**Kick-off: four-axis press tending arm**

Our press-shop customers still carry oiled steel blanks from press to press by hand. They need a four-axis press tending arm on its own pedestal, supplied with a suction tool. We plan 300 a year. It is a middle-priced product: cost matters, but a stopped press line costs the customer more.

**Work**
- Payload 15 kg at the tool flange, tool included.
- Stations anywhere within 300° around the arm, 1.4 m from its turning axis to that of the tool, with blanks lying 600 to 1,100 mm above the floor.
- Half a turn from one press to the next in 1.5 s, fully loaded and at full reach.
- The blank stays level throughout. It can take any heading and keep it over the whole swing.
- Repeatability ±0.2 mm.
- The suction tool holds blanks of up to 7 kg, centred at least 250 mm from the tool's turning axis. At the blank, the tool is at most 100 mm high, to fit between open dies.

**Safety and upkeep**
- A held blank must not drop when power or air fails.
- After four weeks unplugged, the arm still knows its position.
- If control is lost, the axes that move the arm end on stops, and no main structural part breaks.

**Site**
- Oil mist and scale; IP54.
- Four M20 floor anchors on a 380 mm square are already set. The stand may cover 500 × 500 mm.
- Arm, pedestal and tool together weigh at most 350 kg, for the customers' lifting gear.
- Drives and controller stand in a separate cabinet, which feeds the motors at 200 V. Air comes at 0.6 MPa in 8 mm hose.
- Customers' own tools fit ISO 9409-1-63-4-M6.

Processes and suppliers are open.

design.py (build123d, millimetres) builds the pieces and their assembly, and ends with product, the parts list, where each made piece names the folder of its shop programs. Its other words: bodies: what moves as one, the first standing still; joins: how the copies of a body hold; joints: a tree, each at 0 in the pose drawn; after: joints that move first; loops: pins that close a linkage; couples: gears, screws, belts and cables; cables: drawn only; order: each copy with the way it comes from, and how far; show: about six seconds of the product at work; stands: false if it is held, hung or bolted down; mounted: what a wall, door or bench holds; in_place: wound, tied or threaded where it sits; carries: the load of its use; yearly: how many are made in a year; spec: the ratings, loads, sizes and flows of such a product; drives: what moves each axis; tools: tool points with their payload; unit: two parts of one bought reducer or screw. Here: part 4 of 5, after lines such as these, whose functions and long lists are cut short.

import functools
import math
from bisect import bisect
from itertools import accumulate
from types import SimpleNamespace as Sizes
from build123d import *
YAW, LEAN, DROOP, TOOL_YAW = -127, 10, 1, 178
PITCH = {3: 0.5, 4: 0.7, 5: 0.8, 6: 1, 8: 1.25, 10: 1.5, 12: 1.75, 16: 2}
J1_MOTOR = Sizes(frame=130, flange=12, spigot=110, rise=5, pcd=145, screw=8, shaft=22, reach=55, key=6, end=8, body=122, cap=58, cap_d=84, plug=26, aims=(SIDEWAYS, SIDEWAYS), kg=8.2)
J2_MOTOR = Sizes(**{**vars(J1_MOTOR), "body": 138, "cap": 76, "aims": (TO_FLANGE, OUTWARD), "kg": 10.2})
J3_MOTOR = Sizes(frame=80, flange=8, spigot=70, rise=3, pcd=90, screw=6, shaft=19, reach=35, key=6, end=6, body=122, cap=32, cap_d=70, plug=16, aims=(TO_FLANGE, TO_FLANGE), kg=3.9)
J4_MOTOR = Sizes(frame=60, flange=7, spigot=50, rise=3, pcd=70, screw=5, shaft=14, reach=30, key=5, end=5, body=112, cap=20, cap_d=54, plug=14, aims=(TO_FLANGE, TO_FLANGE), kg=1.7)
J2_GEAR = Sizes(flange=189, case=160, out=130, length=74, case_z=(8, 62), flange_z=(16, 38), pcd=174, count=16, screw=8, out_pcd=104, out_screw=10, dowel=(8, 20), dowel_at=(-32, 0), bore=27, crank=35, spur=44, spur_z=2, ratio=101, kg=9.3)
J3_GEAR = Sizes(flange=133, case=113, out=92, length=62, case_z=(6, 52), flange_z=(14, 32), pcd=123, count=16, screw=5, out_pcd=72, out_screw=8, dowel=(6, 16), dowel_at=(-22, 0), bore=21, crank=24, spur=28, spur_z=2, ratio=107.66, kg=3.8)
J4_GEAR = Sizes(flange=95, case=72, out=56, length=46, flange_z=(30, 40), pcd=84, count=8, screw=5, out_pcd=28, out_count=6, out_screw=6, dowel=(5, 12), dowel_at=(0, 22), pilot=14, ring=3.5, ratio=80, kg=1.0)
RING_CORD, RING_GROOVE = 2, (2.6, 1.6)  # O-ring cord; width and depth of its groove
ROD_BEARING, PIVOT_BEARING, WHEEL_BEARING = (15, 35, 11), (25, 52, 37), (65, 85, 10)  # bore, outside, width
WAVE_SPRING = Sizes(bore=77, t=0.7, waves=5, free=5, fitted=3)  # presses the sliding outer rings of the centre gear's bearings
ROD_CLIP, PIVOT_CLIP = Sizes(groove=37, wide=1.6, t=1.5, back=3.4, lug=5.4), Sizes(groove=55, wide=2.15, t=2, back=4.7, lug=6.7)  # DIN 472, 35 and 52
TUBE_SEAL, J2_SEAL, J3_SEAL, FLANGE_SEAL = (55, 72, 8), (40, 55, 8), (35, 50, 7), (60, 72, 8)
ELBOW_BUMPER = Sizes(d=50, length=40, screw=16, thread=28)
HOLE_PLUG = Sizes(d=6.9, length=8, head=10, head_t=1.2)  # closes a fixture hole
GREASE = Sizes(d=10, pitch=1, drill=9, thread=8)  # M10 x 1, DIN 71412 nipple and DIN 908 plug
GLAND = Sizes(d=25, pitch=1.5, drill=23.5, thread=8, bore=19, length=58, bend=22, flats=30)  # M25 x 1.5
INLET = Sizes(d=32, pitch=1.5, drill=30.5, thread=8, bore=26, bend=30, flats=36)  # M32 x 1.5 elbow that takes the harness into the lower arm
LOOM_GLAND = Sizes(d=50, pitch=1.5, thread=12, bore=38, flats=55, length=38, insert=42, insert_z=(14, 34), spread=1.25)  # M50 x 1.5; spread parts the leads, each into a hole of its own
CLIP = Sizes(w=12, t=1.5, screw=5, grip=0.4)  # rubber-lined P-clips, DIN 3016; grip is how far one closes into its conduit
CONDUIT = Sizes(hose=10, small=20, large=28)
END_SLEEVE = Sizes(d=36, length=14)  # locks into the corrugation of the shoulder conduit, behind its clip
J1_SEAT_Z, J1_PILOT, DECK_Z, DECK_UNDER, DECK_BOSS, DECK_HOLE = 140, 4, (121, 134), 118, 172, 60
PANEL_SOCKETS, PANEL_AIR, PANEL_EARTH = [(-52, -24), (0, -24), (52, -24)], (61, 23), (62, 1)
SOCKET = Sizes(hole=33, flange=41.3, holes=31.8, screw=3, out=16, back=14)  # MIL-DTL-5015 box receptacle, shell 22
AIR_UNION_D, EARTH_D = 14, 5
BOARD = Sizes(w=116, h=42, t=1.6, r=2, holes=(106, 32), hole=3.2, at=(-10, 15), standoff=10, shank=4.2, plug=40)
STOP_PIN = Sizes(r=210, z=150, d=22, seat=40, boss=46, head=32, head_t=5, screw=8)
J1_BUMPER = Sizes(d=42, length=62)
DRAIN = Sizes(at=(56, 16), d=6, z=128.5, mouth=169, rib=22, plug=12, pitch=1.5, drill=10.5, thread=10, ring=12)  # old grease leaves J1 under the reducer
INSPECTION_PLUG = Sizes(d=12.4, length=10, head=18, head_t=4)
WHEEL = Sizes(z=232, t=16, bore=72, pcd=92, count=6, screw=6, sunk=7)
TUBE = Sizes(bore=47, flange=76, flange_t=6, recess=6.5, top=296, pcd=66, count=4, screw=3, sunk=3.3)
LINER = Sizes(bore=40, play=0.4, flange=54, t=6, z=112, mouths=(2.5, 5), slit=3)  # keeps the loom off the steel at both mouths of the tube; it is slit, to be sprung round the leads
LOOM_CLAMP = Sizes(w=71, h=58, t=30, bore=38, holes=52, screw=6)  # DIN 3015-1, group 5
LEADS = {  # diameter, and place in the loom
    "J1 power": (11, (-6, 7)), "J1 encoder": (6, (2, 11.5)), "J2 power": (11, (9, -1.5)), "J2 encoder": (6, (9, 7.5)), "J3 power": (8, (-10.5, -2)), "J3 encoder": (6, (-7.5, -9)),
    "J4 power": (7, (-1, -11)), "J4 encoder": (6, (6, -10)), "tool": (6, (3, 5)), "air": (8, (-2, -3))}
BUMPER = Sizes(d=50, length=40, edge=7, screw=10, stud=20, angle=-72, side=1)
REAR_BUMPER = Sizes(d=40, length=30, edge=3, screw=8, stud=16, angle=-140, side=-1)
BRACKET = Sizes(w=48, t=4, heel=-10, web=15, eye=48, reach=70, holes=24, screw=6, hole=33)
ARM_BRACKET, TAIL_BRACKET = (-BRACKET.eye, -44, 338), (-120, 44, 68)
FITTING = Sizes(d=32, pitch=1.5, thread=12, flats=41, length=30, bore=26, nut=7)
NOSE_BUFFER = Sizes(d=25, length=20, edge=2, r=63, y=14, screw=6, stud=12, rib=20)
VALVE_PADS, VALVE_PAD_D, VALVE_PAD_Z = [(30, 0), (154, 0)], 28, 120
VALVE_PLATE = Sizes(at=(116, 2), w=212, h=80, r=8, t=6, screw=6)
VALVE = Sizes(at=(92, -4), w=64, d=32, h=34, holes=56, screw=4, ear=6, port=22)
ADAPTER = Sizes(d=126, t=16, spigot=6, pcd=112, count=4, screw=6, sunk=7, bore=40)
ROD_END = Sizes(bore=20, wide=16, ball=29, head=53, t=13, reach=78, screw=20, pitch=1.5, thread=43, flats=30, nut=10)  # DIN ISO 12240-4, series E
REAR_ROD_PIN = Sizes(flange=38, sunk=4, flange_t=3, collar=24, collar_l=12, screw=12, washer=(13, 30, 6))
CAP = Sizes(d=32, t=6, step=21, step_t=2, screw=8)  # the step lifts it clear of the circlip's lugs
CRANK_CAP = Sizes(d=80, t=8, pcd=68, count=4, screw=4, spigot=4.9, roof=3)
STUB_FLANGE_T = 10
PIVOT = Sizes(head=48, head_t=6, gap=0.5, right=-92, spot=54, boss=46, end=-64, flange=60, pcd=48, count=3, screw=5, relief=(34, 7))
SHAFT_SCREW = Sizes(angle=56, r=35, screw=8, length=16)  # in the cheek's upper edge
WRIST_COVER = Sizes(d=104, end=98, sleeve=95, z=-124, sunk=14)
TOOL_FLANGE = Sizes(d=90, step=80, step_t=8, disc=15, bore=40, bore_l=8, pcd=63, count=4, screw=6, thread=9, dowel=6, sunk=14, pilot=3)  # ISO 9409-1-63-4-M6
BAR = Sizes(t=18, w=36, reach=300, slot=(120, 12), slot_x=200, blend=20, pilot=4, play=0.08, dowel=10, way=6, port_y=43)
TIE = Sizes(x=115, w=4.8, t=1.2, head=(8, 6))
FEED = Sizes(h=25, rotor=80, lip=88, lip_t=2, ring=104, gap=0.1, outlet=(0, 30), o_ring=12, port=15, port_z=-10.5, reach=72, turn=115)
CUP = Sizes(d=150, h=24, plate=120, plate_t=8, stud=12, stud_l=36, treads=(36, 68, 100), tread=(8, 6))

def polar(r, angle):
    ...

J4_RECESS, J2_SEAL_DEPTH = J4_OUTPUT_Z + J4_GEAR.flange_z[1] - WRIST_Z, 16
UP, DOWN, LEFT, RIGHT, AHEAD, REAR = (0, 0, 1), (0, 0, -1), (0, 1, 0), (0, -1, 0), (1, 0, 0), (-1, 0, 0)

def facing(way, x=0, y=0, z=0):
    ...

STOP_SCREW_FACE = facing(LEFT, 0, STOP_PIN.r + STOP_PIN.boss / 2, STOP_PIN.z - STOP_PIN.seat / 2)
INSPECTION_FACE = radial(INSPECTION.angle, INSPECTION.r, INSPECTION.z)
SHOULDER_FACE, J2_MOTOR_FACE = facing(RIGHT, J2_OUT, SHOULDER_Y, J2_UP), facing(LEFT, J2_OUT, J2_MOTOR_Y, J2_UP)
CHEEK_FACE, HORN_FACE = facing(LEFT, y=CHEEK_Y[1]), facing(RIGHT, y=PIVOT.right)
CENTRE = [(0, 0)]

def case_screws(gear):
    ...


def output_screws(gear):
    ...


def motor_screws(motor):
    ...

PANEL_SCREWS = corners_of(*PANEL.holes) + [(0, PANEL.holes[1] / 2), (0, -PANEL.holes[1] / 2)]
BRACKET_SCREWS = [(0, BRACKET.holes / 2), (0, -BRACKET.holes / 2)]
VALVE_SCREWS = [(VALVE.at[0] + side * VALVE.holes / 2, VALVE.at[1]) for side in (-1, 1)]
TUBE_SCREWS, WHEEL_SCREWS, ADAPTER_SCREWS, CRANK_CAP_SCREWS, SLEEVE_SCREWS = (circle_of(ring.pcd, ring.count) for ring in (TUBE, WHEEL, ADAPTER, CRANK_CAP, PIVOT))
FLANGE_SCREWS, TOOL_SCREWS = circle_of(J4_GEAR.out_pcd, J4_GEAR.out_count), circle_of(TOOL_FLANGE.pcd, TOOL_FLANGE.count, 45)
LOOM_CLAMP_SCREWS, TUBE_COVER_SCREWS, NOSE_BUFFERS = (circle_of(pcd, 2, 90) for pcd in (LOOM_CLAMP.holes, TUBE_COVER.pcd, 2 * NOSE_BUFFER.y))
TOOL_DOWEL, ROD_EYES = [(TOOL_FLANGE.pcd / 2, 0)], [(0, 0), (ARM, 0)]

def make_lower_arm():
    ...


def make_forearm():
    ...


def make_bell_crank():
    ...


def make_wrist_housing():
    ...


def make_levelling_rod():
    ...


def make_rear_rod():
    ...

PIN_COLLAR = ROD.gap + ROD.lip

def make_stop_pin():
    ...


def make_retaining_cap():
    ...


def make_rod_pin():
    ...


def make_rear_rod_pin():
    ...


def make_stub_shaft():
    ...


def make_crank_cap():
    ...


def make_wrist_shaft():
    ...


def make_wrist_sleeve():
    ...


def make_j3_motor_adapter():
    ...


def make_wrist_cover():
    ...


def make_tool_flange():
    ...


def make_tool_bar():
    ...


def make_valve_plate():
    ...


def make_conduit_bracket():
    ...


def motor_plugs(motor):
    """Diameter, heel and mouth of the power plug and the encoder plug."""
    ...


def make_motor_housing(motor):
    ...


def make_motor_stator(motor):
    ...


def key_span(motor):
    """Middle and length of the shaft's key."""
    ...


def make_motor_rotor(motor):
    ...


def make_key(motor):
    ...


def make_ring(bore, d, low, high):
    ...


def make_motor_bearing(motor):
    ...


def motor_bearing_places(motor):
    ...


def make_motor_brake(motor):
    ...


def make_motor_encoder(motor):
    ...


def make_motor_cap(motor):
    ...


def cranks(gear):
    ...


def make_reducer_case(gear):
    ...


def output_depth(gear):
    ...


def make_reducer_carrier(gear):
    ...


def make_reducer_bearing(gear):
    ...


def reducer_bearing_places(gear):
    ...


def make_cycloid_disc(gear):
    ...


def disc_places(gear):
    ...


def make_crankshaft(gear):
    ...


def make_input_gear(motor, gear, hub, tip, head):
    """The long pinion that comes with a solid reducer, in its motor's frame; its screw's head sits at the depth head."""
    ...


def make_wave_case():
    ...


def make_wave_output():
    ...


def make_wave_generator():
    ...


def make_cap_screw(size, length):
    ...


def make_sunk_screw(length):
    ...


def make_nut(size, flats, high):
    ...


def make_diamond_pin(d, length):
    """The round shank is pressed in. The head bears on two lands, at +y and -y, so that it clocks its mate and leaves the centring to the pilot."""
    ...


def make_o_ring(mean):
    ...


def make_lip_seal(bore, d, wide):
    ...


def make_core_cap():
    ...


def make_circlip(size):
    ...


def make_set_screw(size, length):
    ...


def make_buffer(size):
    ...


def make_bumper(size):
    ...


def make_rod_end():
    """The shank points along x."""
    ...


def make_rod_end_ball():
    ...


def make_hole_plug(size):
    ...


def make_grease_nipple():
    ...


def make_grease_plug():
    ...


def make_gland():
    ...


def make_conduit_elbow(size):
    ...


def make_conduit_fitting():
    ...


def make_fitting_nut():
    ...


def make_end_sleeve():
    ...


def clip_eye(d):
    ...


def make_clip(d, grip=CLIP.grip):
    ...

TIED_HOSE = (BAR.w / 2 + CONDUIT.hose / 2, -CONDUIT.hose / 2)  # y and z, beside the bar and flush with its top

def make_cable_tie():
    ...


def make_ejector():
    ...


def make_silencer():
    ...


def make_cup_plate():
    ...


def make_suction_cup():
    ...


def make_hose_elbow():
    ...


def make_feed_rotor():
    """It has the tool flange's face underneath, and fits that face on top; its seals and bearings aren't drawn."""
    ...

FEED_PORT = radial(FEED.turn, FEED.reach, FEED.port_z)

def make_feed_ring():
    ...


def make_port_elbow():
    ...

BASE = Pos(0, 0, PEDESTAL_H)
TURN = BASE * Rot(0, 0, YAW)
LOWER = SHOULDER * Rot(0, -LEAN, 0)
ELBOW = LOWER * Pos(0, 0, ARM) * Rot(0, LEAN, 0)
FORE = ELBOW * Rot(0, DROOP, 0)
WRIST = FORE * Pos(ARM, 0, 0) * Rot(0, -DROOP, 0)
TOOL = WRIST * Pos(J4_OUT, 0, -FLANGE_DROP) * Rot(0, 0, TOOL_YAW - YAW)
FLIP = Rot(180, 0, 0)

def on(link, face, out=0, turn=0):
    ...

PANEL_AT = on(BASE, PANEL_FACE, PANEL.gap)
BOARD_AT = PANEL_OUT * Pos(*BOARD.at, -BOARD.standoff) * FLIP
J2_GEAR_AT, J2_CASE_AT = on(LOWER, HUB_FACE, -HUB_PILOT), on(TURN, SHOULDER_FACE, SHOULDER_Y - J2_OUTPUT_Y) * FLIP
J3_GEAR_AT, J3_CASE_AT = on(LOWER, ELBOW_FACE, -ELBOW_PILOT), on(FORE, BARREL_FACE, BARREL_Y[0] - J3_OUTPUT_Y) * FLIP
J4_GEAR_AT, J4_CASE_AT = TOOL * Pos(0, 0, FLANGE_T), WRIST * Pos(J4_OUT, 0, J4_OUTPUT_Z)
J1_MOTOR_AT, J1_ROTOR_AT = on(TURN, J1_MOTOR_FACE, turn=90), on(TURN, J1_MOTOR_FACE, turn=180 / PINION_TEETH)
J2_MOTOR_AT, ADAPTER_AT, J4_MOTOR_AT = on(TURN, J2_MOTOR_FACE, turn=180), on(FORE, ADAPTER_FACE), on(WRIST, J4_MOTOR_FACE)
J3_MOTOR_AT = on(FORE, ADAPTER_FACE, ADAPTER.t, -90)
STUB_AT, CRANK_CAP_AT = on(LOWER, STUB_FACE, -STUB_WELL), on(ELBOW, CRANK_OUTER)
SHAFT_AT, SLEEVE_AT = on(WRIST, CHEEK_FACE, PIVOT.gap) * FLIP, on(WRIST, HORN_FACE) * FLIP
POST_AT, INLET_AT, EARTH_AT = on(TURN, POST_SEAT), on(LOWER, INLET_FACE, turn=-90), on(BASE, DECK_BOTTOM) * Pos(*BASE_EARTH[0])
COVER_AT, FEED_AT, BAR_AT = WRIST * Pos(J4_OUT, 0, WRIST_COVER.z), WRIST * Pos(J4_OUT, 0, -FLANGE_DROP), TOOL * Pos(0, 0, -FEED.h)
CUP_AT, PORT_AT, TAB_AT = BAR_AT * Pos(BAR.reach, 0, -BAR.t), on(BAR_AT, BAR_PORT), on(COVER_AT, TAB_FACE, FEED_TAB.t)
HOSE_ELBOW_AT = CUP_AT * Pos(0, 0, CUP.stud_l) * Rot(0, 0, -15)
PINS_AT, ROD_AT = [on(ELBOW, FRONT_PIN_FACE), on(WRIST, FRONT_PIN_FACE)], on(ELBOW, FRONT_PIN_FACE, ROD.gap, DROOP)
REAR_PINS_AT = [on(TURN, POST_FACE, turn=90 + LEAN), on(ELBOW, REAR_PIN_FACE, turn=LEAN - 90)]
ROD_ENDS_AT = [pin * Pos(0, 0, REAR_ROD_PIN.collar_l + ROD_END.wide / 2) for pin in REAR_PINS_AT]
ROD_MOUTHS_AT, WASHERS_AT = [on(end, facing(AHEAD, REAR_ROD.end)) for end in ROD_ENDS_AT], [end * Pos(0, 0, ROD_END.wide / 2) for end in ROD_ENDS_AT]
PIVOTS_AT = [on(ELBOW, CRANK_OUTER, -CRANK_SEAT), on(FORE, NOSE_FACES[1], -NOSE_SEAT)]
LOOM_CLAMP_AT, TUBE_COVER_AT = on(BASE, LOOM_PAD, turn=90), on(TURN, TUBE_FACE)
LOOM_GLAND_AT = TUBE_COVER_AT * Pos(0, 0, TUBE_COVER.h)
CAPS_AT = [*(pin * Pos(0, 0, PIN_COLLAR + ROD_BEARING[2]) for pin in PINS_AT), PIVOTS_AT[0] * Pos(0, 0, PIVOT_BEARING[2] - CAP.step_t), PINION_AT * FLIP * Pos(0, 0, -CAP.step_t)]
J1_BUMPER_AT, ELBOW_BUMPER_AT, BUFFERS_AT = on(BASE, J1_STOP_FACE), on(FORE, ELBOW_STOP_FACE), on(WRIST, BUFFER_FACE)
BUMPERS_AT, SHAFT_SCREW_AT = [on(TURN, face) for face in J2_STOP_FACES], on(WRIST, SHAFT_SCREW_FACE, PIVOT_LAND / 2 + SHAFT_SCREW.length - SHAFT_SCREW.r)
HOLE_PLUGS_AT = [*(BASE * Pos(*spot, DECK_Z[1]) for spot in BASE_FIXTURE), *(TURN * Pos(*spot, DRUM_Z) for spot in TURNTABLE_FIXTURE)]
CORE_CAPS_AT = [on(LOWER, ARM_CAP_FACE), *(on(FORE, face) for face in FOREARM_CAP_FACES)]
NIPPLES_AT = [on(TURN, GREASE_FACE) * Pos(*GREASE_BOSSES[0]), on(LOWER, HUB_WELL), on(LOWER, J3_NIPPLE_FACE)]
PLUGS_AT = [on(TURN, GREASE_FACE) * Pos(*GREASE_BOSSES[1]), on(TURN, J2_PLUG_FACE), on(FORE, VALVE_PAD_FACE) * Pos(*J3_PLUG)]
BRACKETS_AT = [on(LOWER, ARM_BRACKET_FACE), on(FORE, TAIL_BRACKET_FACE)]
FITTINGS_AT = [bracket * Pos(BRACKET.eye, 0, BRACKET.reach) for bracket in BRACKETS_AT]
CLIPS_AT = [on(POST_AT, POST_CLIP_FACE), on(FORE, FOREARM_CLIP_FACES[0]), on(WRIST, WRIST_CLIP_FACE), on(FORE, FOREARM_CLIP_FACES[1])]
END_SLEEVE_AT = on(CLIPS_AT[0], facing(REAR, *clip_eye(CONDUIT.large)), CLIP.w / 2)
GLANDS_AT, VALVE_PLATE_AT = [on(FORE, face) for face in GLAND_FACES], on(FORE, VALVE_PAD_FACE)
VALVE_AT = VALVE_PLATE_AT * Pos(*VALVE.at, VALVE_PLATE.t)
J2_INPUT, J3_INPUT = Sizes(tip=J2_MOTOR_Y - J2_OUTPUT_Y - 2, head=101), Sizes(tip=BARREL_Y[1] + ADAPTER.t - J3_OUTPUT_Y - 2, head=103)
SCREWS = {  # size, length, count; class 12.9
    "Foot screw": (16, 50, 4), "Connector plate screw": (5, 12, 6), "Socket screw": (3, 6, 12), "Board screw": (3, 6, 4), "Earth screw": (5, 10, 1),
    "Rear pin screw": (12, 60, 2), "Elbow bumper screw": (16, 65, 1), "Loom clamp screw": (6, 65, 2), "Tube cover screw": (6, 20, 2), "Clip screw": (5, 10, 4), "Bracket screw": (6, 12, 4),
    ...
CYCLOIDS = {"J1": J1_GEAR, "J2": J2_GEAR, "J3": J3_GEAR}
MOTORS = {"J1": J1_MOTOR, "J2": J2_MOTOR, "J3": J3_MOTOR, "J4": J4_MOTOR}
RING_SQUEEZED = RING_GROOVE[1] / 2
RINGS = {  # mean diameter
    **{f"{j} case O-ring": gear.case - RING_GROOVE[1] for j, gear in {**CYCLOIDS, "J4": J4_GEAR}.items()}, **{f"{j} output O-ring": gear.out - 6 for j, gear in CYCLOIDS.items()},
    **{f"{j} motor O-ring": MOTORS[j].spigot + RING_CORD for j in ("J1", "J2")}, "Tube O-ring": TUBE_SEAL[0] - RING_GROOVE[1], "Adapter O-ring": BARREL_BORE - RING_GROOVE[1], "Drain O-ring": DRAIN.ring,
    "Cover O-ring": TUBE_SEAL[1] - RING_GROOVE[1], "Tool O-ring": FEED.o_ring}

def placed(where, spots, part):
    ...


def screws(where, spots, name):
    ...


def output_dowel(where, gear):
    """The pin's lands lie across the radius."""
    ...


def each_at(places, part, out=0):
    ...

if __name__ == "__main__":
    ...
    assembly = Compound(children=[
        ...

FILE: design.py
        output_dowel(J2_GEAR_AT, J2_GEAR),  # J2 dowel-1
        on(TURN, J2_MOTOR_FACE, J2_SEAL[2] - J2_SEAL_DEPTH) * FLIP * make_lip_seal(*J2_SEAL),  # J2 input seal-1
        J2_MOTOR_AT * make_motor_housing(J2_MOTOR),  # J2 motor housing-1
        J2_MOTOR_AT * make_motor_stator(J2_MOTOR),  # J2 motor stator-1
        J2_MOTOR_AT * make_motor_rotor(J2_MOTOR),  # J2 motor rotor-1
        *placed(J2_MOTOR_AT, motor_bearing_places(J2_MOTOR), make_motor_bearing(J2_MOTOR)),  # J2 motor bearing
        J2_MOTOR_AT * make_motor_brake(J2_MOTOR),  # J2 motor brake-1
        J2_MOTOR_AT * make_motor_encoder(J2_MOTOR),  # J2 motor encoder-1
        J2_MOTOR_AT * make_motor_cap(J2_MOTOR),  # J2 motor cap-1
        J2_MOTOR_AT * make_key(J2_MOTOR),  # J2 key-1
        *screws(J2_MOTOR_AT * Pos(0, 0, J2_MOTOR.flange), motor_screws(J2_MOTOR), "J2 motor screw"),  # J2 motor screw
        J2_MOTOR_AT * Pos(0, 0, -RING_SQUEEZED) * make_o_ring(RINGS["J2 motor O-ring"]),  # J2 motor O-ring-1
        J2_MOTOR_AT * make_input_gear(J2_MOTOR, J2_GEAR, J2_SEAL[0], J2_INPUT.tip, J2_INPUT.head),  # J2 reducer input-1
        *screws(J2_MOTOR_AT * Pos(0, 0, -J2_INPUT.head) * FLIP, CENTRE, "J2 input screw"),  # J2 input screw
        LOWER * make_lower_arm(),  # Lower arm-1

        J3_CASE_AT * make_reducer_case(J3_GEAR),  # J3 reducer case-1
        J3_GEAR_AT * make_reducer_carrier(J3_GEAR),  # J3 reducer carrier-1
        *placed(J3_GEAR_AT, reducer_bearing_places(J3_GEAR), make_reducer_bearing(J3_GEAR)),  # J3 main bearing
        *placed(J3_GEAR_AT, disc_places(J3_GEAR), make_cycloid_disc(J3_GEAR)),  # J3 cycloid disc
        *placed(J3_GEAR_AT, cranks(J3_GEAR), make_crankshaft(J3_GEAR)),  # J3 crankshaft
        J3_GEAR_AT * Pos(0, 0, J3_GEAR.case_z[0]) * make_lip_seal(J3_GEAR.out, J3_GEAR.out + 12, 5),  # J3 output seal-1
        J3_CASE_AT * Pos(0, 0, J3_GEAR.flange_z[1] + 5) * make_o_ring(RINGS["J3 case O-ring"]),  # J3 case O-ring-1
        J3_GEAR_AT * Pos(0, 0, RING_SQUEEZED) * make_o_ring(RINGS["J3 output O-ring"]),  # J3 output O-ring-1
        *screws(J3_CASE_AT * Pos(0, 0, J3_GEAR.flange_z[0]) * FLIP, case_screws(J3_GEAR), "J3 case screw"),  # J3 case screw
        STUB_AT * make_stub_shaft(),  # Stub shaft-1
        *screws(STUB_AT * Pos(0, 0, STUB_FLANGE_T), output_screws(J3_GEAR), "J3 output screw"),  # J3 output screw
        output_dowel(J3_GEAR_AT, J3_GEAR),  # J3 dowel-1
        FORE * make_forearm(),  # Forearm-1
        ADAPTER_AT * make_j3_motor_adapter(),  # J3 motor adapter-1
        ADAPTER_AT * Pos(0, 0, -ADAPTER.spigot / 2) * make_o_ring(RINGS["Adapter O-ring"]),  # Adapter O-ring-1
        ADAPTER_AT * Pos(0, 0, J3_SEAL[2] - ADAPTER.spigot) * FLIP * make_lip_seal(*J3_SEAL),  # J3 input seal-1
        *screws(ADAPTER_AT * Pos(0, 0, ADAPTER.t - ADAPTER.sunk), ADAPTER_SCREWS, "Adapter screw"),  # Adapter screw
        J3_MOTOR_AT * make_motor_housing(J3_MOTOR),  # J3 motor housing-1
        J3_MOTOR_AT * make_motor_stator(J3_MOTOR),  # J3 motor stator-1
        J3_MOTOR_AT * make_motor_rotor(J3_MOTOR),  # J3 motor rotor-1
        *placed(J3_MOTOR_AT, motor_bearing_places(J3_MOTOR), make_motor_bearing(J3_MOTOR)),  # J3 motor bearing
        J3_MOTOR_AT * make_motor_brake(J3_MOTOR),  # J3 motor brake-1
        J3_MOTOR_AT * make_motor_encoder(J3_MOTOR),  # J3 motor encoder-1
        J3_MOTOR_AT * make_motor_cap(J3_MOTOR),  # J3 motor cap-1
        J3_MOTOR_AT * make_key(J3_MOTOR),  # J3 key-1
        *screws(J3_MOTOR_AT * Pos(0, 0, J3_MOTOR.flange), motor_screws(J3_MOTOR), "J3 motor screw"),  # J3 motor screw
        J3_MOTOR_AT * make_input_gear(J3_MOTOR, J3_GEAR, J3_SEAL[0], J3_INPUT.tip, J3_INPUT.head),  # J3 reducer input-1
        *screws(J3_MOTOR_AT * Pos(0, 0, -J3_INPUT.head) * FLIP, CENTRE, "J3 input screw"),  # J3 input screw

        ELBOW * make_bell_crank(),  # Bell crank-1
        CRANK_CAP_AT * make_crank_cap(),  # Crank cap-1
        *screws(CRANK_CAP_AT * Pos(0, 0, CRANK_CAP.t), CRANK_CAP_SCREWS, "Crank cap screw"),  # Crank cap screw
        *each_at(PIVOTS_AT, make_ring(PIVOT_BEARING[0], 36, 0, PIVOT_BEARING[2])),  # Pivot bearing inner
        *each_at(PIVOTS_AT, make_ring(36.1, PIVOT_BEARING[1], 0, PIVOT_BEARING[2])),  # Pivot bearing outer
        PIVOTS_AT[1] * Pos(0, 0, PIVOT_BEARING[2]) * make_circlip(PIVOT_CLIP),  # Pivot circlip-1
        ROD_MOUTHS_AT[0] * make_rear_rod(),  # Rear rod-1
        ROD_ENDS_AT[0] * make_rod_end(),  # Rod end-1
        ROD_ENDS_AT[0] * make_rod_end_ball(),  # Rod end ball-1
        ROD_MOUTHS_AT[0] * FLIP * make_nut(ROD_END.screw, ROD_END.flats, ROD_END.nut),  # Rod nut-1

        ROD_ENDS_AT[1] * make_rod_end(),  # Left-hand rod end-1
        ROD_ENDS_AT[1] * make_rod_end_ball(),  # Left-hand rod end ball-1
        ROD_MOUTHS_AT[1] * FLIP * make_nut(ROD_END.screw, ROD_END.flats, ROD_END.nut),  # Left-hand rod nut-1
        *each_at(REAR_PINS_AT, make_rear_rod_pin()),  # Rear rod pin
        *each_at(WASHERS_AT, make_ring(*REAR_ROD_PIN.washer[:2], 0, REAR_ROD_PIN.washer[2])),  # Rear pin washer
        *each_at(WASHERS_AT, make_cap_screw(*SCREWS["Rear pin screw"][:2]), REAR_ROD_PIN.washer[2]),  # Rear pin screw
        ROD_AT * make_levelling_rod(),  # Levelling rod-1
        *each_at(PINS_AT, make_rod_pin()),  # Rod pin
        *each_at(PINS_AT, make_ring(ROD_BEARING[0], 21.4, 0, ROD_BEARING[2]), PIN_COLLAR),  # Rod bearing inner
        *each_at(PINS_AT, make_ring(21.5, ROD_BEARING[1], 0, ROD_BEARING[2]), PIN_COLLAR),  # Rod bearing outer
        *each_at(PINS_AT, make_circlip(ROD_CLIP), PIN_COLLAR + ROD_BEARING[2]),  # Circlip
        *each_at(CAPS_AT, make_retaining_cap()),  # Retaining cap
        *each_at(CAPS_AT[:2], make_sunk_screw(50), CAP.t),  # Pin screw
        *each_at(CAPS_AT[2:], make_sunk_screw(20), CAP.t),  # Cap screw

        WRIST * make_wrist_housing(),  # Wrist housing-1
        SHAFT_AT * make_wrist_shaft(),  # Wrist shaft-1
        SLEEVE_AT * make_wrist_sleeve(),  # Wrist sleeve-1
        *screws(on(WRIST, HORN_FACE, PIVOT.head_t), SLEEVE_SCREWS, "Sleeve screw"),  # Sleeve screw
        on(WRIST, HORN_FACE, PIVOT.head_t) * make_sunk_screw(50),  # Wrist shaft screw-1
        SHAFT_SCREW_AT * make_set_screw(SHAFT_SCREW.screw, SHAFT_SCREW.length),  # Cheek screw-1
        J4_CASE_AT * make_wave_case(),  # J4 circular spline-1
        J4_CASE_AT * Pos(0, 0, 6) * make_ring(J4_GEAR.out + 0.05, 66, 0, 11),  # J4 cross roller bearing-1
        J4_GEAR_AT * make_wave_output(),  # J4 flexspline-1
        J4_MOTOR_AT * make_wave_generator(),  # J4 wave generator-1
        J4_CASE_AT * Pos(0, 0, J4_GEAR.flange_z[1] + J4_GEAR.ring) * make_o_ring(RINGS["J4 case O-ring"]),  # J4 case O-ring-1
        COVER_AT * make_wrist_cover(),  # Wrist cover-1
        COVER_AT * Pos(0, 0, 1) * make_lip_seal(*FLANGE_SEAL),  # Flange seal-1
        *screws(COVER_AT * Pos(0, 0, WRIST_COVER.sunk) * FLIP, case_screws(J4_GEAR), "J4 case screw"),  # J4 case screw
        J4_MOTOR_AT * make_motor_housing(J4_MOTOR),  # J4 motor housing-1
        J4_MOTOR_AT * make_motor_stator(J4_MOTOR),  # J4 motor stator-1
        J4_MOTOR_AT * make_motor_rotor(J4_MOTOR),  # J4 motor rotor-1
        *placed(J4_MOTOR_AT, motor_bearing_places(J4_MOTOR), make_motor_bearing(J4_MOTOR)),  # J4 motor bearing
        J4_MOTOR_AT * make_motor_brake(J4_MOTOR),  # J4 motor brake-1
        J4_MOTOR_AT * make_motor_encoder(J4_MOTOR),  # J4 motor encoder-1
        J4_MOTOR_AT * make_motor_cap(J4_MOTOR),  # J4 motor cap-1
        J4_MOTOR_AT * make_key(J4_MOTOR),  # J4 key-1
        *screws(J4_MOTOR_AT * Pos(0, 0, J4_MOTOR.flange), motor_screws(J4_MOTOR), "J4 motor screw"),  # J4 motor screw
        *screws(J4_MOTOR_AT * Pos(0, 0, -J4_MOTOR.reach - 3.5) * FLIP, CENTRE, "J4 input screw"),  # J4 input screw
        TOOL * make_tool_flange(),  # Tool flange-1
        output_dowel(J4_GEAR_AT, J4_GEAR),  # J4 dowel-1
        *screws(TOOL * Pos(0, 0, TOOL_FLANGE.sunk) * FLIP, FLANGE_SCREWS, "J4 output screw"),  # J4 output screw

        TOOL * make_feed_rotor(),  # Feed-through rotor-1
        FEED_AT * make_feed_ring(),  # Feed-through ring-1
        *screws(TAB_AT, CENTRE, "Tab screw"),  # Tab screw
        BAR_AT * Pos(*FEED.outlet, RING_SQUEEZED) * make_o_ring(RINGS["Tool O-ring"]),  # Tool O-ring-1
        BAR_AT * make_tool_bar(),  # Tool bar-1
        *[place * Pos(*TOOL_DOWEL[0], -BAR.dowel) * make_diamond_pin(TOOL_FLANGE.dowel, 2 * BAR.dowel) for place in (BAR_AT, TOOL)],  # Tool dowel
        *screws(BAR_AT * Pos(0, 0, -BAR.t), [Pos(*spot) * FLIP for spot in TOOL_SCREWS], "Tool screw"),  # Tool screw
        CUP_AT * make_cup_plate(),  # Cup plate-1
        CUP_AT * make_suction_cup(),  # Suction cup-1
        CUP_AT * Pos(0, 0, BAR.t) * make_nut(CUP.stud, 18, 10.8),  # Cup nut-1
        HOSE_ELBOW_AT * make_hose_elbow(),  # Hose elbow-1
        BAR_AT * Pos(TIE.x, 0) * make_cable_tie(),  # Cable tie-1
        PORT_AT * make_port_elbow(),  # Port elbow-1
        VALVE_PLATE_AT * make_valve_plate(),  # Valve plate-1
        *screws(VALVE_PLATE_AT * Pos(0, 0, VALVE_PLATE.t), VALVE_PADS, "Valve plate screw"),  # Valve plate screw
        VALVE_AT * make_ejector(),  # Ejector-1
        on(VALVE_AT, facing(RIGHT, 0, -VALVE.w / 2, VALVE.port)) * make_silencer(),  # Silencer-1
        *screws(VALVE_PLATE_AT * Pos(0, 0, VALVE_PLATE.t + VALVE.ear), VALVE_SCREWS, "Ejector screw"),  # Ejector screw

        J1_BUMPER_AT * make_stop_pin(),  # Stop pin-1
        J1_BUMPER_AT * make_ring(STOP_PIN.d, J1_BUMPER.d, 0, J1_BUMPER.length),  # J1 bumper-1
        on(BASE, STOP_SCREW_FACE) * make_set_screw(STOP_PIN.screw, (STOP_PIN.boss - STOP_PIN.d) / 2),  # Stop pin screw-1
        BUMPERS_AT[0] * make_buffer(BUMPER),  # Bumper-1
        BUMPERS_AT[1] * make_buffer(REAR_BUMPER),  # Rear bumper-1
        ELBOW_BUMPER_AT * make_bumper(ELBOW_BUMPER),  # Elbow bumper-1
        *screws(ELBOW_BUMPER_AT * Pos(0, 0, ELBOW_BUMPER.length), CENTRE, "Elbow bumper screw"),  # Elbow bumper screw
        *placed(BUFFERS_AT, NOSE_BUFFERS, make_buffer(NOSE_BUFFER)),  # Nose buffer
        *each_at(CORE_CAPS_AT, make_core_cap()),  # Core cap
        *each_at(HOLE_PLUGS_AT, make_hole_plug(HOLE_PLUG)),  # Hole plug
        on(BASE, INSPECTION_FACE) * make_hole_plug(INSPECTION_PLUG),  # Inspection plug-1
        *each_at(NIPPLES_AT, make_grease_nipple()),  # Grease nipple
        *each_at(PLUGS_AT, make_grease_plug()),  # Grease plug
        *each_at(BRACKETS_AT, make_conduit_bracket()),  # Conduit bracket
        *[screw for bracket in BRACKETS_AT for screw in screws(bracket * Pos(0, 0, BRACKET.t), BRACKET_SCREWS, "Bracket screw")],  # Bracket screw
        *each_at(FITTINGS_AT, make_conduit_fitting()),  # Conduit fitting
        *each_at(FITTINGS_AT, make_fitting_nut(), -BRACKET.t - FITTING.nut),  # Fitting nut
        GLANDS_AT[0] * make_gland(),  # Cable gland-1
        GLANDS_AT[1] * make_conduit_elbow(GLAND),  # Conduit elbow-1
        INLET_AT * make_conduit_elbow(INLET),  # Harness elbow-1
        CLIPS_AT[0] * make_clip(CONDUIT.large),  # Harness clip-1
        END_SLEEVE_AT * make_end_sleeve(),  # End sleeve-1
        *each_at(CLIPS_AT[1:3], make_clip(CONDUIT.small)),  # Conduit clip
        CLIPS_AT[3] * make_clip(CONDUIT.hose, 0),  # Hose clip-1
        *each_at(CLIPS_AT, make_cap_screw(*SCREWS["Clip screw"][:2]), CLIP.t + 0.5),  # Clip screw
    ])


# ---- The product ----
ORANGE, BLACK, RUSSET = "#f4642a paint", "#17191a paint", "#b8502c plastic"


def copies(name, *numbers):
    return [f"{name}-{k}" for k in numbers]


def all_of(*names):
    counts = {"Gusset": 4, "Foot dowel": 2, "Post dowel": 2, "Tool dowel": 2, "Standoff": 4, "Nose buffer": 2, "Gasket spacer": len(PANEL_SCREWS), **{name: screw[2] for name, screw in SCREWS.items()}}
    count = lambda name: counts.get(name, 3 if name.endswith("crankshaft") else 2 if name.endswith(("main bearing", "motor bearing", "cycloid disc")) else 1)
    return [f"{name}-{k + 1}" for name in names for k in range(count(name))]


def point(place, *spot):
    return [round(v, 3) for v in (place * Pos(*spot or (0, 0, 0))).position]


def way(place, *direction):
    return [round(v, 6) for v in ((place * Pos(*direction or UP)).position - place.position).normalized()]


def made(name, material, finish):
    return {name: {"folder": name.lower().replace(" ", "_"), "material": material, "finish": finish}}


def bought(name, what, finish, grams, material="steel", **more):
    return {name: {"bought": what, "finish": finish, "material": material, "grams": grams, **more}}


def thread(male, d, low, high, spot=(0, 0), pitch=None):
    return {"male": male, "d": d, "pitch": pitch or PITCH[d], "from": [*spot, low], "to": [*spot, high]}


def motor_pieces(j, what):
    motor, pieces = MOTORS[j], {}
    end = [thread(False, motor.end, -motor.reach, 2.5 * motor.end - motor.reach)]
    for part, share, finish, more in (("housing", 0.28, BLACK, {"material": "aluminium"}), ("stator", 0.36, "copper", {}), ("rotor", 0.17, "steel", {"threads": end}), ("bearing", 0.01, "steel", {}), ("brake", 0.12, "zinc steel", {}),
                                      ("encoder", 0.02, "green plastic", {"material": "FR4"}), ("cap", 0.03, BLACK, {"material": "aluminium"})):
        pieces |= bought(f"{j} motor {part}", what, finish, round(1000 * share * motor.kg), **more)
    return pieces | bought(f"{j} key", f"parallel key DIN 6885 A {motor.key}x{motor.key}x{key_span(motor)[1]}", "steel", round(0.0075 * motor.key ** 2 * key_span(motor)[1]))


def reducer_pieces(j, what):
    gear, pieces = CYCLOIDS[j], {}
    holes = [thread(False, gear.out_screw, 0, output_depth(gear), spot) for spot in output_screws(gear)]
    holes += [thread(False, TUBE.screw, TUBE.recess, TUBE.recess + 8, spot) for spot in TUBE_SCREWS if j == "J1"]
    flange = [thread(False, WHEEL.screw, WHEEL.z - J1_SEAT_Z, WHEEL.z - J1_SEAT_Z - 10, spot) for spot in WHEEL_SCREWS]
    for part, share, more in (("reducer case", 0.32, {}), ("reducer carrier", 0.354, {"threads": holes}), ("main bearing", 0.03, {}), ("cycloid disc", 0.09, {}), ("crankshaft", 0.012, {}),
                              ("reducer input", 0.048, {"threads": flange} if j == "J1" else {})):
        pieces |= bought(f"{j} {part}", what, "blackened steel" if part == "reducer case" else "steel", round(1000 * share * gear.kg), **more)
    return pieces | bought(f"{j} output seal", what, "black rubber", round(2 * gear.kg), "rubber NBR")


def seal_piece(name, sizes):
    return bought(name, "radial shaft seal DIN 3760 {}x{}x{} NBR".format(*sizes), "black rubber", round(sizes[1] / 4), "rubber NBR")


def motor_parts(j):
    return all_of(*(f"{j} motor {part}" for part in ("housing", "stator", "bearing", "brake", "encoder", "cap")))


def case_parts(j):
    return all_of(f"{j} reducer case", f"{j} main bearing", f"{j} output seal")


def carrier_parts(j):
    return all_of(f"{j} reducer carrier", f"{j} cycloid disc", f"{j} crankshaft")


def pin_parts(k):
    return [f"{name}-{k}" for name in ("Rod pin", "Rod bearing inner", "Retaining cap", "Pin screw")]


def rear_pin_parts(k):
    return [f"{name}-{k}" for name in ("Rear rod pin", "Rear pin washer", "Rear pin screw")]


def rod_end_pieces(name, kind, hand):
    what = f"rod end {kind}, DIN ISO 12240-4, sealed and maintenance-free, bore 20, M20x1.5 {hand}, 60 kN static"
    shank = {"male": True, "d": ROD_END.screw, "pitch": ROD_END.pitch, "from": [ROD_END.reach - ROD_END.thread, 0, 0], "to": [ROD_END.reach, 0, 0]}
    return bought(f"{name} end", what, "zinc steel", 280, threads=[shank]) | bought(f"{name} end ball", what, "steel", 40) | bought(
        f"{name} nut", f"thin nut DIN 439 M20x1.5 {hand}", "zinc steel", 36, threads=[thread(False, ROD_END.screw, 0, ROD_END.nut, pitch=ROD_END.pitch)])


def buffer_piece(name, size, grams, finish="black plastic"):
    return bought(name, f"polyurethane buffer {size.d}x{size.length}, 95 Shore A, on a steel plate, M{size.screw} stud", finish, grams, threads=[thread(True, size.screw, 0, -size.stud)])


def hinge(name, on_body, moves, place, span=None):
    return {"name": name, "type": "hinge", "on": on_body, "moves": moves, "at": point(place), "axis": way(place), **({"range": span} if span else {})}


def put(what, place=None, travel=60, side=1):
    """A step of the order: the copies come in along the place's z axis, from its side."""
    what = [what] if isinstance(what, str) and "-" in what[-3:] or what[0] == "@" else all_of(what) if isinstance(what, str) else what
    return {"put": what, "from": way(place, 0, 0, side), "travel": travel} if place else {"put": what}


def stretched(name):
    return {"put": all_of(name), "in_place": "opened"}


def motor_steps(j, place, rotor_place, *fitted):
    """The motor gets its key and what its shaft carries on the bench."""
    return {"group": f"{j} motor", "steps": [put(motor_parts(j) + all_of(f"{j} motor rotor")), {"put": all_of(f"{j} key"), "from": way(rotor_place, 1, 0, 0), "travel": 20}, *fitted]}


def rod_end_steps(name, mouth):
    """The nut is run onto the rod end, and both into the tube."""
    return {"group": name, "steps": [put(all_of(f"{name} end", f"{name} end ball")), put(f"{name} nut", mouth, 40)]}, put(f"@{name}", mouth, 40, -1)


def bearing(name, k):
    return [f"{name} inner-{k}", f"{name} outer-{k}"]


def stop(body, place, spot, direction):
    return [body, point(place, *spot), way(place, *direction)]


def plug_end(body, place, motor, which, straight):
    """The last two points of a lead: in front of its plug, and at the plug's mouth."""
    mouth, back = motor_plugs(motor)[which][2], -Vector(motor.aims[which])
    return [stop(body, place, mouth - back * straight, back), stop(body, place, mouth, back)]


def strand(route, spot, across=(0.6, 0.8, 0.1), twists=None):
    """The cable that lies at a spot in the section of a bundle, which may be twisted by so many degrees at each point of its route."""
    out, across = [], Vector(across)
    for (body, middle, direction), twist in zip(route, twists or [0] * len(route)):
        ahead = Vector(direction)
        across = (across - ahead * across.dot(ahead)).normalized()
        x, y = polar(math.hypot(*spot), math.degrees(math.atan2(spot[1], spot[0])) + twist)
        out.append([body, [round(v, 2) for v in Vector(middle) + across * x + ahead.cross(across) * y], direction])
    return out


def round_the_base(r, angle, z, inward=0):
    """A point of the loom where it runs clockwise round J1."""
    return stop("base", BASE, (*polar(r, angle), z), (*polar(1, angle - 90 - inward), 0))


def from_base(name, source):
    """From the back of the connector plate, round the service loop and the free loop, up the tube and through its own hole in the gland. It is clamped untwisted with J1 straight ahead."""
    route, spot = SERVICE_LOOP + THROUGH_CLAMP + FREE_LOOP, LEADS[name][1]
    twists = [-YAW * min((k + 1) / (len(FREE_LOOP) + 1), 1) for k in range(len(route))]
    gland = [stop("turntable", LOOM_GLAND_AT, (*(LOOM_GLAND.spread * v for v in spot), z), UP) for z in (LOOM_GLAND.insert_z[0], LOOM_GLAND.length)]
    return [stop("base", PANEL_AT, (*source, -SOCKET.back), DOWN), *strand(route[::-1], spot, way(TURN, *AHEAD), twists)[::-1], *gland]


def pole(socket, angle, r=9):
    return PANEL_SOCKETS[socket][0] + polar(r, angle)[0], PANEL_SOCKETS[socket][1] + polar(r, angle)[1]


def cable(d, finish, *parts):
    return {"d": d, "finish": finish, "through": [spot for part in parts for spot in part]}


def lead(name, source, *parts, finish="black rubber"):
    return cable(LEADS[name][0], finish, from_base(name, source), *parts)


def to_ejector(y, side):
    """Between the end of the black conduit and a port at the back of the ejector."""
    port = (VALVE.at[0] - VALVE.d / 2 - 6, VALVE.at[1] + y, VALVE_PAD_Z + VALVE_PLATE.t + VALVE.port)
    return [stop("forearm", FORE, (-70 - side, 62, 106), (0, -0.6, 1)), stop("forearm", FORE, (-46 - side, 16 + y / 2, 142), (0.8, -0.8, 0.2)), stop("forearm", FORE, (20, *port[1:]), AHEAD), stop("forearm", FORE, port, AHEAD)]


SHEATH, WHITE = "black rubber", "white plastic"
# The leads are made up and tested on the bench, and drawn in from the base one at a time, plug first and the largest first, through the bare tube and the bare holes of the castings
# and brackets: beside the other leads a plug needs 40 of the tube's 47, 26.5 of the lower arm's 30.5 and 21.5 of the forearm's 23.5. Liner, clamp, glands, fittings and the two-part conduit
# then close round them. Between clamp and gland 0.95 m of the loom is held nowhere, and so takes J1's 165 degrees each way within the 180 a metre of torsion-rated cable. Ahead of the clamp
# a loop of the loom and of the earth lead lies on the pedestal, and lets the connector plate come out 350 mm and turn over, for the cells
SERVICE_LOOP = [stop("base", BASE, (-116, 76, 28), (0.35, 1, -0.25)), round_the_base(146, 100, 20), round_the_base(146, 40, 20), round_the_base(146, -28, 30)]
EARTH_LOOP = [stop("base", BASE, (-112, -52, 44), (1, 0.3, -0.8)), stop("base", BASE, (-62, 20, 8), (0.3, 1, 0)), round_the_base(96, 100, 6), round_the_base(100, 40, 6), round_the_base(96, -20, 22),
              stop("base", BASE, (24, -76, 44), (-1, 0.1, 0.6)), stop("base", EARTH_AT, (0, 22, 34), (-0.2, 0, -1))]
THROUGH_CLAMP = [stop("base", LOOM_CLAMP_AT, (0, side * LOOM_CLAMP.t / 2, LOOM_CLAMP.h / 2), LEFT) for side in (-1, 1)]
FREE_LOOP = [round_the_base(110, -150, 82), round_the_base(108, 150, 82), round_the_base(116, 90, 76), round_the_base(120, 30, 68), round_the_base(112, -20, 76, 20),
             stop("base", BASE, (44, -48, 62), (-1, 0.6, -0.1)), stop("base", BASE, (0, 0, LINER.z), UP)]
# The harness crosses J2 outside the hub, close to the axis, so that it bends and hardly changes its length
SHOULDER_LOOP = [stop("turntable", CLIPS_AT[0], clip_eye(CONDUIT.large) - Vector(CLIP.w / 2 + END_SLEEVE.length, 0, 0), AHEAD), stop("turntable", CLIPS_AT[0], clip_eye(CONDUIT.large) + Vector(10, 0, 0), AHEAD),
                 stop("turntable", TURN, (60, -190, 403), (1, -0.1, -0.35)), stop("lower arm", LOWER, (5, -166, 17), (0.55, 0.15, 1)), stop("lower arm", INLET_AT, (2 * INLET.bend, 0, 4 + INLET.bend), REAR)]
IN_THE_ARM = [stop("lower arm", INLET_AT, (INLET.bend, 0, 4 + INLET.bend), REAR), stop("lower arm", INLET_AT, (0, 0, 4), DOWN), stop("lower arm", INLET_AT, (0, 0, -INLET.thread), DOWN),
              stop("lower arm", LOWER, (0, -94, 262), UP), stop("lower arm", LOWER, (0, -88, 300), (0, 0.25, 1)), stop("lower arm", LOWER, (0, -50, ARM_BRACKET[2]), LEFT), stop("lower arm", FITTINGS_AT[0], (0, 0, -FITTING.thread), UP)]
ELBOW_LOOP = [stop("lower arm", FITTINGS_AT[0], (0, 0, FITTING.length), UP), stop("lower arm", LOWER, (22, 162, 346), (0.35, 1, 0.4)), stop("lower arm", LOWER, (16, 242, 456), (-0.2, 0.25, 1)),
              stop("forearm", FORE, (-62, 234, -20), (-0.2, 0, 1)), stop("forearm", FITTINGS_AT[1], (0, 0, FITTING.length), DOWN)]
TO_THE_ELBOW = SHOULDER_LOOP + IN_THE_ARM + ELBOW_LOOP + [stop("forearm", FITTINGS_AT[1], (0, 0, -FITTING.thread), DOWN)]
IN_THE_FOREARM = [stop("forearm", FORE, (-38, 68, 88), (1, 0, 0.2)), stop("forearm", FORE, (8, 104, 88), (0.5, 1, -0.1)), stop("forearm", FORE, (50, 138, 74), (1, 0, -0.3)), stop("forearm", GLANDS_AT[0], (0, 0, GLAND.length), DOWN),
                  stop("forearm", GLANDS_AT[0], (0, 0, -GLAND.thread), DOWN), stop("forearm", FORE, (124, 10, 52), AHEAD), stop("forearm", FORE, (255, 0, 47), AHEAD), stop("forearm", GLANDS_AT[1], (0, 0, -GLAND.thread), UP),
                  stop("forearm", GLANDS_AT[1], (0, 0, 4), UP), stop("forearm", GLANDS_AT[1], (GLAND.bend, 0, 4 + GLAND.bend), AHEAD)]
WRIST_LOOP = [stop("forearm", GLANDS_AT[1], (2 * GLAND.bend, 0, 4 + GLAND.bend), AHEAD), stop("forearm", CLIPS_AT[1], clip_eye(CONDUIT.small), AHEAD), stop("forearm", FORE, (572, 84, -22), (1, 0.25, -1.1)),
              stop("wrist", WRIST, (32, 92, -88), (1, -0.05, -0.2)), stop("wrist", CLIPS_AT[2], clip_eye(CONDUIT.small), AHEAD), stop("wrist", WRIST, (192, 26, -56), (0.1, -1, 0.45))]


def up_the_arm(number):
    return [stop("turntable", TURN, (number * 3 - 6, -44, 452 - number % 2 * 8), RIGHT), *strand(TO_THE_ELBOW, polar(8, 60 * number))]


# Supply and wiring. Mains fuse, drives, controller and the two-channel stop relay stand in the cabinet, which is left out, as is the cell's fence.
# The stop relay cuts the drives, lets the brakes fall in and wants a reset after a power cut; each drive guards its motor against overload.
#   3 x 200 V from drives 1 and 2, power socket (size 12 contacts): J1 9 A (27 peak) and J2 12 A (36 peak, for under a second) on 4 x 2.5 mm2
#   3 x 200 V from drives 3 and 4, arm socket (size 16 contacts): J3 5 A (15 peak) on 4 x 1 mm2; J4 2.8 A (8.4 peak) on 4 x 0.75 mm2
#   24 V, 3 A from the cabinet's brake relays, arm socket: a pair in each power cable to its brake (0.9, 0.9, 0.5 and 0.3 A)
#   5 V, 0.6 A from the drives, signal socket: each 17-bit encoder on its own shielded cable, back to its drive's input
#   3.6 V, under 1 mA from the battery board, behind diodes, fuse and resistor: joins the four encoder cables at the signal socket
#   24 V, 0.3 A from the I/O board, signal socket: the ejector's supply and blow-off valves (two outputs) and its vacuum switch (input), on the tool cable.
#   Without power the supply valve stands open and the cup goes on holding; without air the non-return valve keeps the vacuum, and the switch stops the line
#   Earth: power and arm sockets to the stud on the connector plate, from there to the screw in the base, and a core in each power cable. Air: 0.6 MPa from the union to the ejector
# Each cable is drawn to the socket that takes its main cores, without its brake pair or ring terminals
CABLES = [
    lead("J1 power", pole(0, 135), [stop("turntable", TURN, (8, 44, 440), (0.3, 1, -0.1))], plug_end("turntable", J1_MOTOR_AT, J1_MOTOR, 0, 30)),
    lead("J1 encoder", pole(1, 180), [stop("turntable", TURN, (0, 44, 458), (0, 1, 0.1))], plug_end("turntable", J1_MOTOR_AT, J1_MOTOR, 1, 20)),
    lead("J2 power", pole(0, 45), [stop("turntable", TURN, (56, 4, 468), (1, 0.2, 0.4))], plug_end("turntable", J2_MOTOR_AT, J2_MOTOR, 0, 30)),
    lead("J2 encoder", pole(1, 120), [stop("turntable", TURN, (30, 50, 462), (0.2, 1, 0.2)), stop("turntable", TURN, (44, 166, 457), LEFT)], plug_end("turntable", J2_MOTOR_AT, J2_MOTOR, 1, 8)),
    lead("J3 power", pole(2, 180), up_the_arm(0), [stop("forearm", FORE, (-30, 70, 82), AHEAD), stop("forearm", FORE, (6, 112, 70), (0.05, 1, -0.4))], plug_end("forearm", J3_MOTOR_AT, J3_MOTOR, 0, 8)),
    lead("J3 encoder", pole(1, 60), up_the_arm(1), [stop("forearm", FORE, (-40, 76, 74), AHEAD), stop("forearm", FORE, (-12, 110, 62), (0.1, 1, -0.3))], plug_end("forearm", J3_MOTOR_AT, J3_MOTOR, 1, 30)),
    lead("J4 power", pole(2, 270), up_the_arm(2), strand(IN_THE_FOREARM + WRIST_LOOP, (3.5, 0)), [stop("wrist", WRIST, (172, -4, -22), (-0.7, 0.1, 1))], plug_end("wrist", J4_MOTOR_AT, J4_MOTOR, 0, 8)),
    lead("J4 encoder", pole(1, 0), up_the_arm(3), strand(IN_THE_FOREARM + WRIST_LOOP, (-3.5, 0)), [stop("wrist", WRIST, (188, -20, -8), (-0.3, -0.2, 1))], plug_end("wrist", J4_MOTOR_AT, J4_MOTOR, 1, 8)),
    lead("tool", pole(1, 300), up_the_arm(4), to_ejector(-18, 14)),
    lead("air", PANEL_AIR, up_the_arm(5), to_ejector(0, 4), finish="black plastic"),
    # Vacuum hose from the ejector, along the forearm and down to the ring of the feed-through, and from the bar's head along its side to the cup
    cable(CONDUIT.hose, WHITE, [[body, spot, [-v for v in direction]] for body, spot, direction in to_ejector(18, -8)[:0:-1]],
          [stop("forearm", FORE, (-30, 64, 112), (1, 0.4, -0.6)), stop("forearm", FORE, (42, 84, 62), (0.8, 0.1, -0.8)), stop("forearm", FORE, (125, 70, 22), (1, -0.2, -0.1)), stop("forearm", CLIPS_AT[3], clip_eye(CONDUIT.hose), AHEAD),
           stop("forearm", FORE, (510, 106, -16), (0.7, 0.7, -1)), stop("wrist", WRIST, (4, 184, -100), (0.6, 0.25, -1)), *(stop("wrist", on(FEED_AT, FEED_PORT), (0, 0, out), DOWN) for out in (64, 0))]),
    cable(CONDUIT.hose, WHITE, [stop("tool", PORT_AT, (22, 0, 11), AHEAD), *(stop("tool", BAR_AT, (x, *TIED_HOSE), AHEAD) for x in (TIE.x, BAR.slot_x - 10)), stop("tool", HOSE_ELBOW_AT, (-22, 0, 11), AHEAD)]),
    # Two-part corrugated conduit over the bundles where they lie in the open
    cable(CONDUIT.large, SHEATH, SHOULDER_LOOP), cable(CONDUIT.large, SHEATH, IN_THE_ARM[-2:]), cable(CONDUIT.large, "#2a2c2c plastic", ELBOW_LOOP), cable(CONDUIT.small, WHITE, WRIST_LOOP),
    # Battery lead and earth
    cable(3, "red plastic", [stop("base", BOARD_AT, (BOARD.plug, 0, 10), UP), stop("base", PANEL_AT, (20, -2, -42), (0, -1, 0)), stop("base", PANEL_AT, (*pole(1, 0, 0), -SOCKET.back), UP)]),
    cable(3, "green plastic", [stop("base", PANEL_AT, (*PANEL_EARTH, -9), DOWN), stop("base", PANEL_AT, (58, -12, -34), (0, -1, 0)), stop("base", PANEL_AT, (*pole(2, 0, 0), -SOCKET.back), UP)]),
    cable(3, "green plastic", [stop("base", PANEL_AT, (*PANEL_EARTH, -9), DOWN), stop("base", PANEL_AT, (0, -6, -62), REAR), stop("base", PANEL_AT, (*pole(0, 0, 0), -SOCKET.back), UP)]),
    cable(3, "green plastic", [stop("base", PANEL_AT, (*PANEL_EARTH, -9), DOWN), *EARTH_LOOP, stop("base", EARTH_AT, (0, 5, 3), (0, -1, -0.3))]),
]

SERVO = "AC servo motor {} W 200 V, {} frame, with shaft seal, 24 V brake and 17-bit absolute encoder"
SOCKET_KIND = "keyed flange socket, shell 22, with its gasket, {}"
PIVOT_KIND, CLAMP_KIND = "double-row taper roller bearing 25x52x37, sealed, with its preload set", "clamp DIN 3015-1, group 5, with a slit rubber insert that closes 1 mm on the loom"
GLAND_KIND = "split cable gland M50x1.5, IP67, with its sealing ring and a slit insert that closes on ten leads"
FEED_KIND = "rotary feed-through for ISO 9409-1-63, one passage for vacuum, endless, with a 10 mm push-in port and a torque tab"
CUP_KIND = "friction cup for oiled sheet, 150 mm, 500 N sideways, on its plate, M12 stud"
WAVE = "strain wave reducer, size 20, 80:1, with cross roller bearing"

DIAMOND_PINS = {**{f"{j} dowel": gear.dowel for j, gear in {**CYCLOIDS, "J4": J4_GEAR}.items()}, "Tool dowel": (TOOL_FLANGE.dowel, 2 * BAR.dowel)}
product = {
    "name": "Four-axis press tending arm, 15 kg",
    "yearly": 300,
    "pieces": {
        **made("Floor plate", "mild steel S235", BLACK), **made("Pedestal column", "mild steel S235", BLACK), **made("Gusset", "mild steel S235", BLACK), **made("Top plate", "mild steel S235", BLACK),
        **made("Base", "ductile iron", ORANGE), **made("Turntable", "ductile iron", ORANGE), **made("Lower arm", "ductile iron", ORANGE),
        **made("Forearm", "aluminium A356", ORANGE), **made("Bell crank", "aluminium A356", ORANGE), **made("Wrist housing", "aluminium A356", ORANGE),
        **made("Levelling rod", "aluminium 6061-T6", ORANGE), **made("Crank cap", "aluminium 6061-T6", ORANGE), **made("Wrist cover", "aluminium 6061-T6", ORANGE),
        **made("J3 motor adapter", "aluminium 6061-T6", BLACK), **made("Tool bar", "aluminium 6061-T6", "aluminium"),
        **made("Cable tube", "steel C45", "steel"), **made("Centre gear", "case-hardening steel 16MnCr5", "steel"), **made("J1 pinion", "case-hardening steel 16MnCr5", "steel"),
        **made("Stub shaft", "alloy steel 42CrMo4", "blackened steel"), **made("Rod pin", "alloy steel 42CrMo4", "blackened steel"), **made("Retaining cap", "steel C45", ORANGE),
        **made("Wrist shaft", "alloy steel 42CrMo4", ORANGE), **made("Wrist sleeve", "alloy steel 42CrMo4", ORANGE), **made("Tool flange", "steel C45", "zinc steel"),
        **made("Connector plate", "mild steel S235", BLACK), **made("Connector gasket", "rubber NBR", "black rubber"), **made("Battery board", "FR4", "green plastic"),
        **made("Rod post", "mild steel S235", ORANGE), **made("Valve plate", "mild steel S235", BLACK), **made("Conduit bracket", "structural steel S355", BLACK),
        **made("Stop pin", "structural steel S355", "blackened steel"), **made("Tube liner", "acetal (POM)", "black plastic"), **made("Tube cover", "aluminium 6061-T6", BLACK),
        **made("Rear rod", "structural steel S355", ORANGE), **made("Rear rod pin", "alloy steel 42CrMo4", "blackened steel"),
        **motor_pieces("J1", SERVO.format(1500, 130)), **motor_pieces("J2", SERVO.format(2000, 130)), **motor_pieces("J3", SERVO.format(1000, 80)), **motor_pieces("J4", SERVO.format(400, 60)),
        **reducer_pieces("J1", "hollow cycloidal reducer, size 50C, 32.54:1, with main bearings"), **reducer_pieces("J2", "cycloidal reducer, size 80N, 101:1, with main bearings"),
        **reducer_pieces("J3", "cycloidal reducer, size 25N, 107.66:1, with main bearings"),
        **bought("J4 circular spline", WAVE, "steel", 520), **bought("J4 cross roller bearing", WAVE, "steel", 80), **bought("J4 wave generator", WAVE, "steel", 150),
        **bought("J4 flexspline", WAVE, "steel", 250, threads=[thread(False, J4_GEAR.out_screw, 0, 12, spot) for spot in FLANGE_SCREWS]),
        **bought("Centre bearing inner", "ball bearing 6813 65x85x10", "steel", 55), **bought("Centre bearing outer", "ball bearing 6813 65x85x10", "steel", 75),
        **bought("Wave spring", f"wave spring for an 85 bore, {WAVE_SPRING.free} free, 250 N at {WAVE_SPRING.fitted}", "blackened steel", 4, "spring steel", flexible=True),
        **bought("Pivot bearing inner", PIVOT_KIND, "steel", 120), **bought("Pivot bearing outer", PIVOT_KIND, "steel", 190),
        "Rod bearing inner": {"bought": "BEARING 6202"}, "Rod bearing outer": {"bought": "BEARING 6202"},  # the sealed kind, 2RS, set with retaining compound
        **rod_end_pieces("Rod", "SA20", "right-hand"), **rod_end_pieces("Left-hand rod", "SAL20", "left-hand"), **bought("Rear pin washer", "heavy washer DIN 7349 13x30x6, hardened", "blackened steel", 27),
        **bought("Pivot circlip", "internal circlip DIN 472 52x2", "blackened steel", 8, "spring steel", flexible=True),
        **bought("Circlip", "internal circlip DIN 472 35x1.5", "blackened steel", 4, "spring steel", flexible=True),
        **seal_piece("Tube seal", TUBE_SEAL), **seal_piece("J2 input seal", J2_SEAL), **seal_piece("J3 input seal", J3_SEAL), **seal_piece("Flange seal", FLANGE_SEAL),
        **{name: {"bought": f"ORING {round(mean - RING_CORD)}x{RING_CORD}"} for name, mean in RINGS.items()},  # liquid gasket seals the output screws of J2 and J3 inside their rings
        # Screws in rotors, pins, shafts and bumpers, and the cup's nut, are set with thread locker
        **{name: {"bought": f"ISO4762 M{size}x{length}", "finish": "blackened steel"} for name, (size, length, _) in SCREWS.items()},
        "Pin screw": {"bought": "ISO10642 M8x50"}, "Wrist shaft screw": {"bought": "ISO10642 M8x50"}, "Cap screw": {"bought": "ISO10642 M8x20"},
        "Foot dowel": {"bought": "ISO2338 12x30"}, "Post dowel": {"bought": "ISO2338 12x30"}, "Cup nut": {"bought": "ISO4032 M12"}, "Stop pin screw": {"bought": "ISO4026 M8x12"},
        "Cheek screw": {"bought": "ISO4026 M8x16", "finish": "blackened steel"},
        **{name: {"bought": f"diamond locating pin {d}x{length}, hardened and ground, with an m6 shank", "finish": "steel", "material": "steel"} for name, (d, length) in DIAMOND_PINS.items()},
        "Earth stud": {"bought": "STUD M5x12"}, "Earth nut": {"bought": "ISO4032 M5"}, "Standoff": {"bought": "STANDOFF M3x10"},
        **bought("Earth washer", "toothed lock washer DIN 6798 A 5.3", "zinc steel", 0.3, "spring steel"),
        **bought("Gasket spacer", "spacer ring 5.3x8x1.6", "zinc steel", 0.4),
        **bought("Power socket", SOCKET_KIND.format("8 poles, 500 V 23 A"), BLACK, 60, "aluminium"), **bought("Arm socket", SOCKET_KIND.format("19 poles, 500 V 13 A"), BLACK, 60, "aluminium"),
        **bought("Signal socket", SOCKET_KIND.format("41 poles, 50 V 5 A"), BLACK, 55, "aluminium"),
        **bought("Air union", "push-in bulkhead union 8 mm, M14x1", "nickel", 25, "brass", threads=[thread(True, AIR_UNION_D, 0, -18, pitch=1)]),
        **bought("Air union nut", "lock nut M14x1", "nickel", 4, "brass", threads=[thread(False, AIR_UNION_D, 0, 4, pitch=1)]),
        **buffer_piece("Bumper", BUMPER, 145, RUSSET), **buffer_piece("Rear bumper", REAR_BUMPER, 75, RUSSET), **buffer_piece("Nose buffer", NOSE_BUFFER, 20),
        **bought("Elbow bumper", "polyurethane stop bush 50x40 on a steel sleeve", "black plastic", 115),
        **bought("J1 bumper", "polyurethane bush 42x22x62", "black plastic", 75, "TPU"),
        **bought("Loom gland", GLAND_KIND, "black plastic", 55, "PA6", threads=[thread(True, LOOM_GLAND.d, 0, -LOOM_GLAND.thread, pitch=LOOM_GLAND.pitch)]), **bought("Gland insert", GLAND_KIND, "black rubber", 22, "rubber NBR"),
        **bought("Loom clamp", CLAMP_KIND, "aluminium", 100, "aluminium"), **bought("Loom insert", CLAMP_KIND, "black rubber", 16, "rubber NBR"),
        **bought("Drain plug", "taper plug DIN 906 M12x1.5", "zinc steel", 6, threads=[thread(True, DRAIN.plug, 0, -DRAIN.thread, pitch=DRAIN.pitch)]),
        **bought("Hole plug", "push-in plug for a 6.6 mm hole", ORANGE, 0.5, "rubber NBR"), **bought("Inspection plug", "push-in plug for a 12 mm hole", ORANGE, 2.5, "rubber NBR"),
        **bought("Core cap", "end cap seal 40x7 NBR", ORANGE, 12, "rubber NBR"),
        **bought("Grease nipple", "grease nipple DIN 71412 A M10x1", "brass", 8, "brass", threads=[thread(True, GREASE.d, 0, -5.5, pitch=GREASE.pitch)]),
        **bought("Grease plug", "screw plug DIN 908 M10x1", "zinc steel", 7, threads=[thread(True, GREASE.d, 0, -GREASE.thread, pitch=GREASE.pitch)]),
        **bought("Conduit fitting", "split conduit fitting M32x1.5", "black plastic", 35, "PA6", threads=[thread(True, FITTING.d, 0, -FITTING.thread, pitch=FITTING.pitch)]),
        **bought("Fitting nut", "split lock nut M32x1.5", "nickel", 22, "brass", threads=[thread(False, FITTING.d, 0, FITTING.nut, pitch=FITTING.pitch)]),
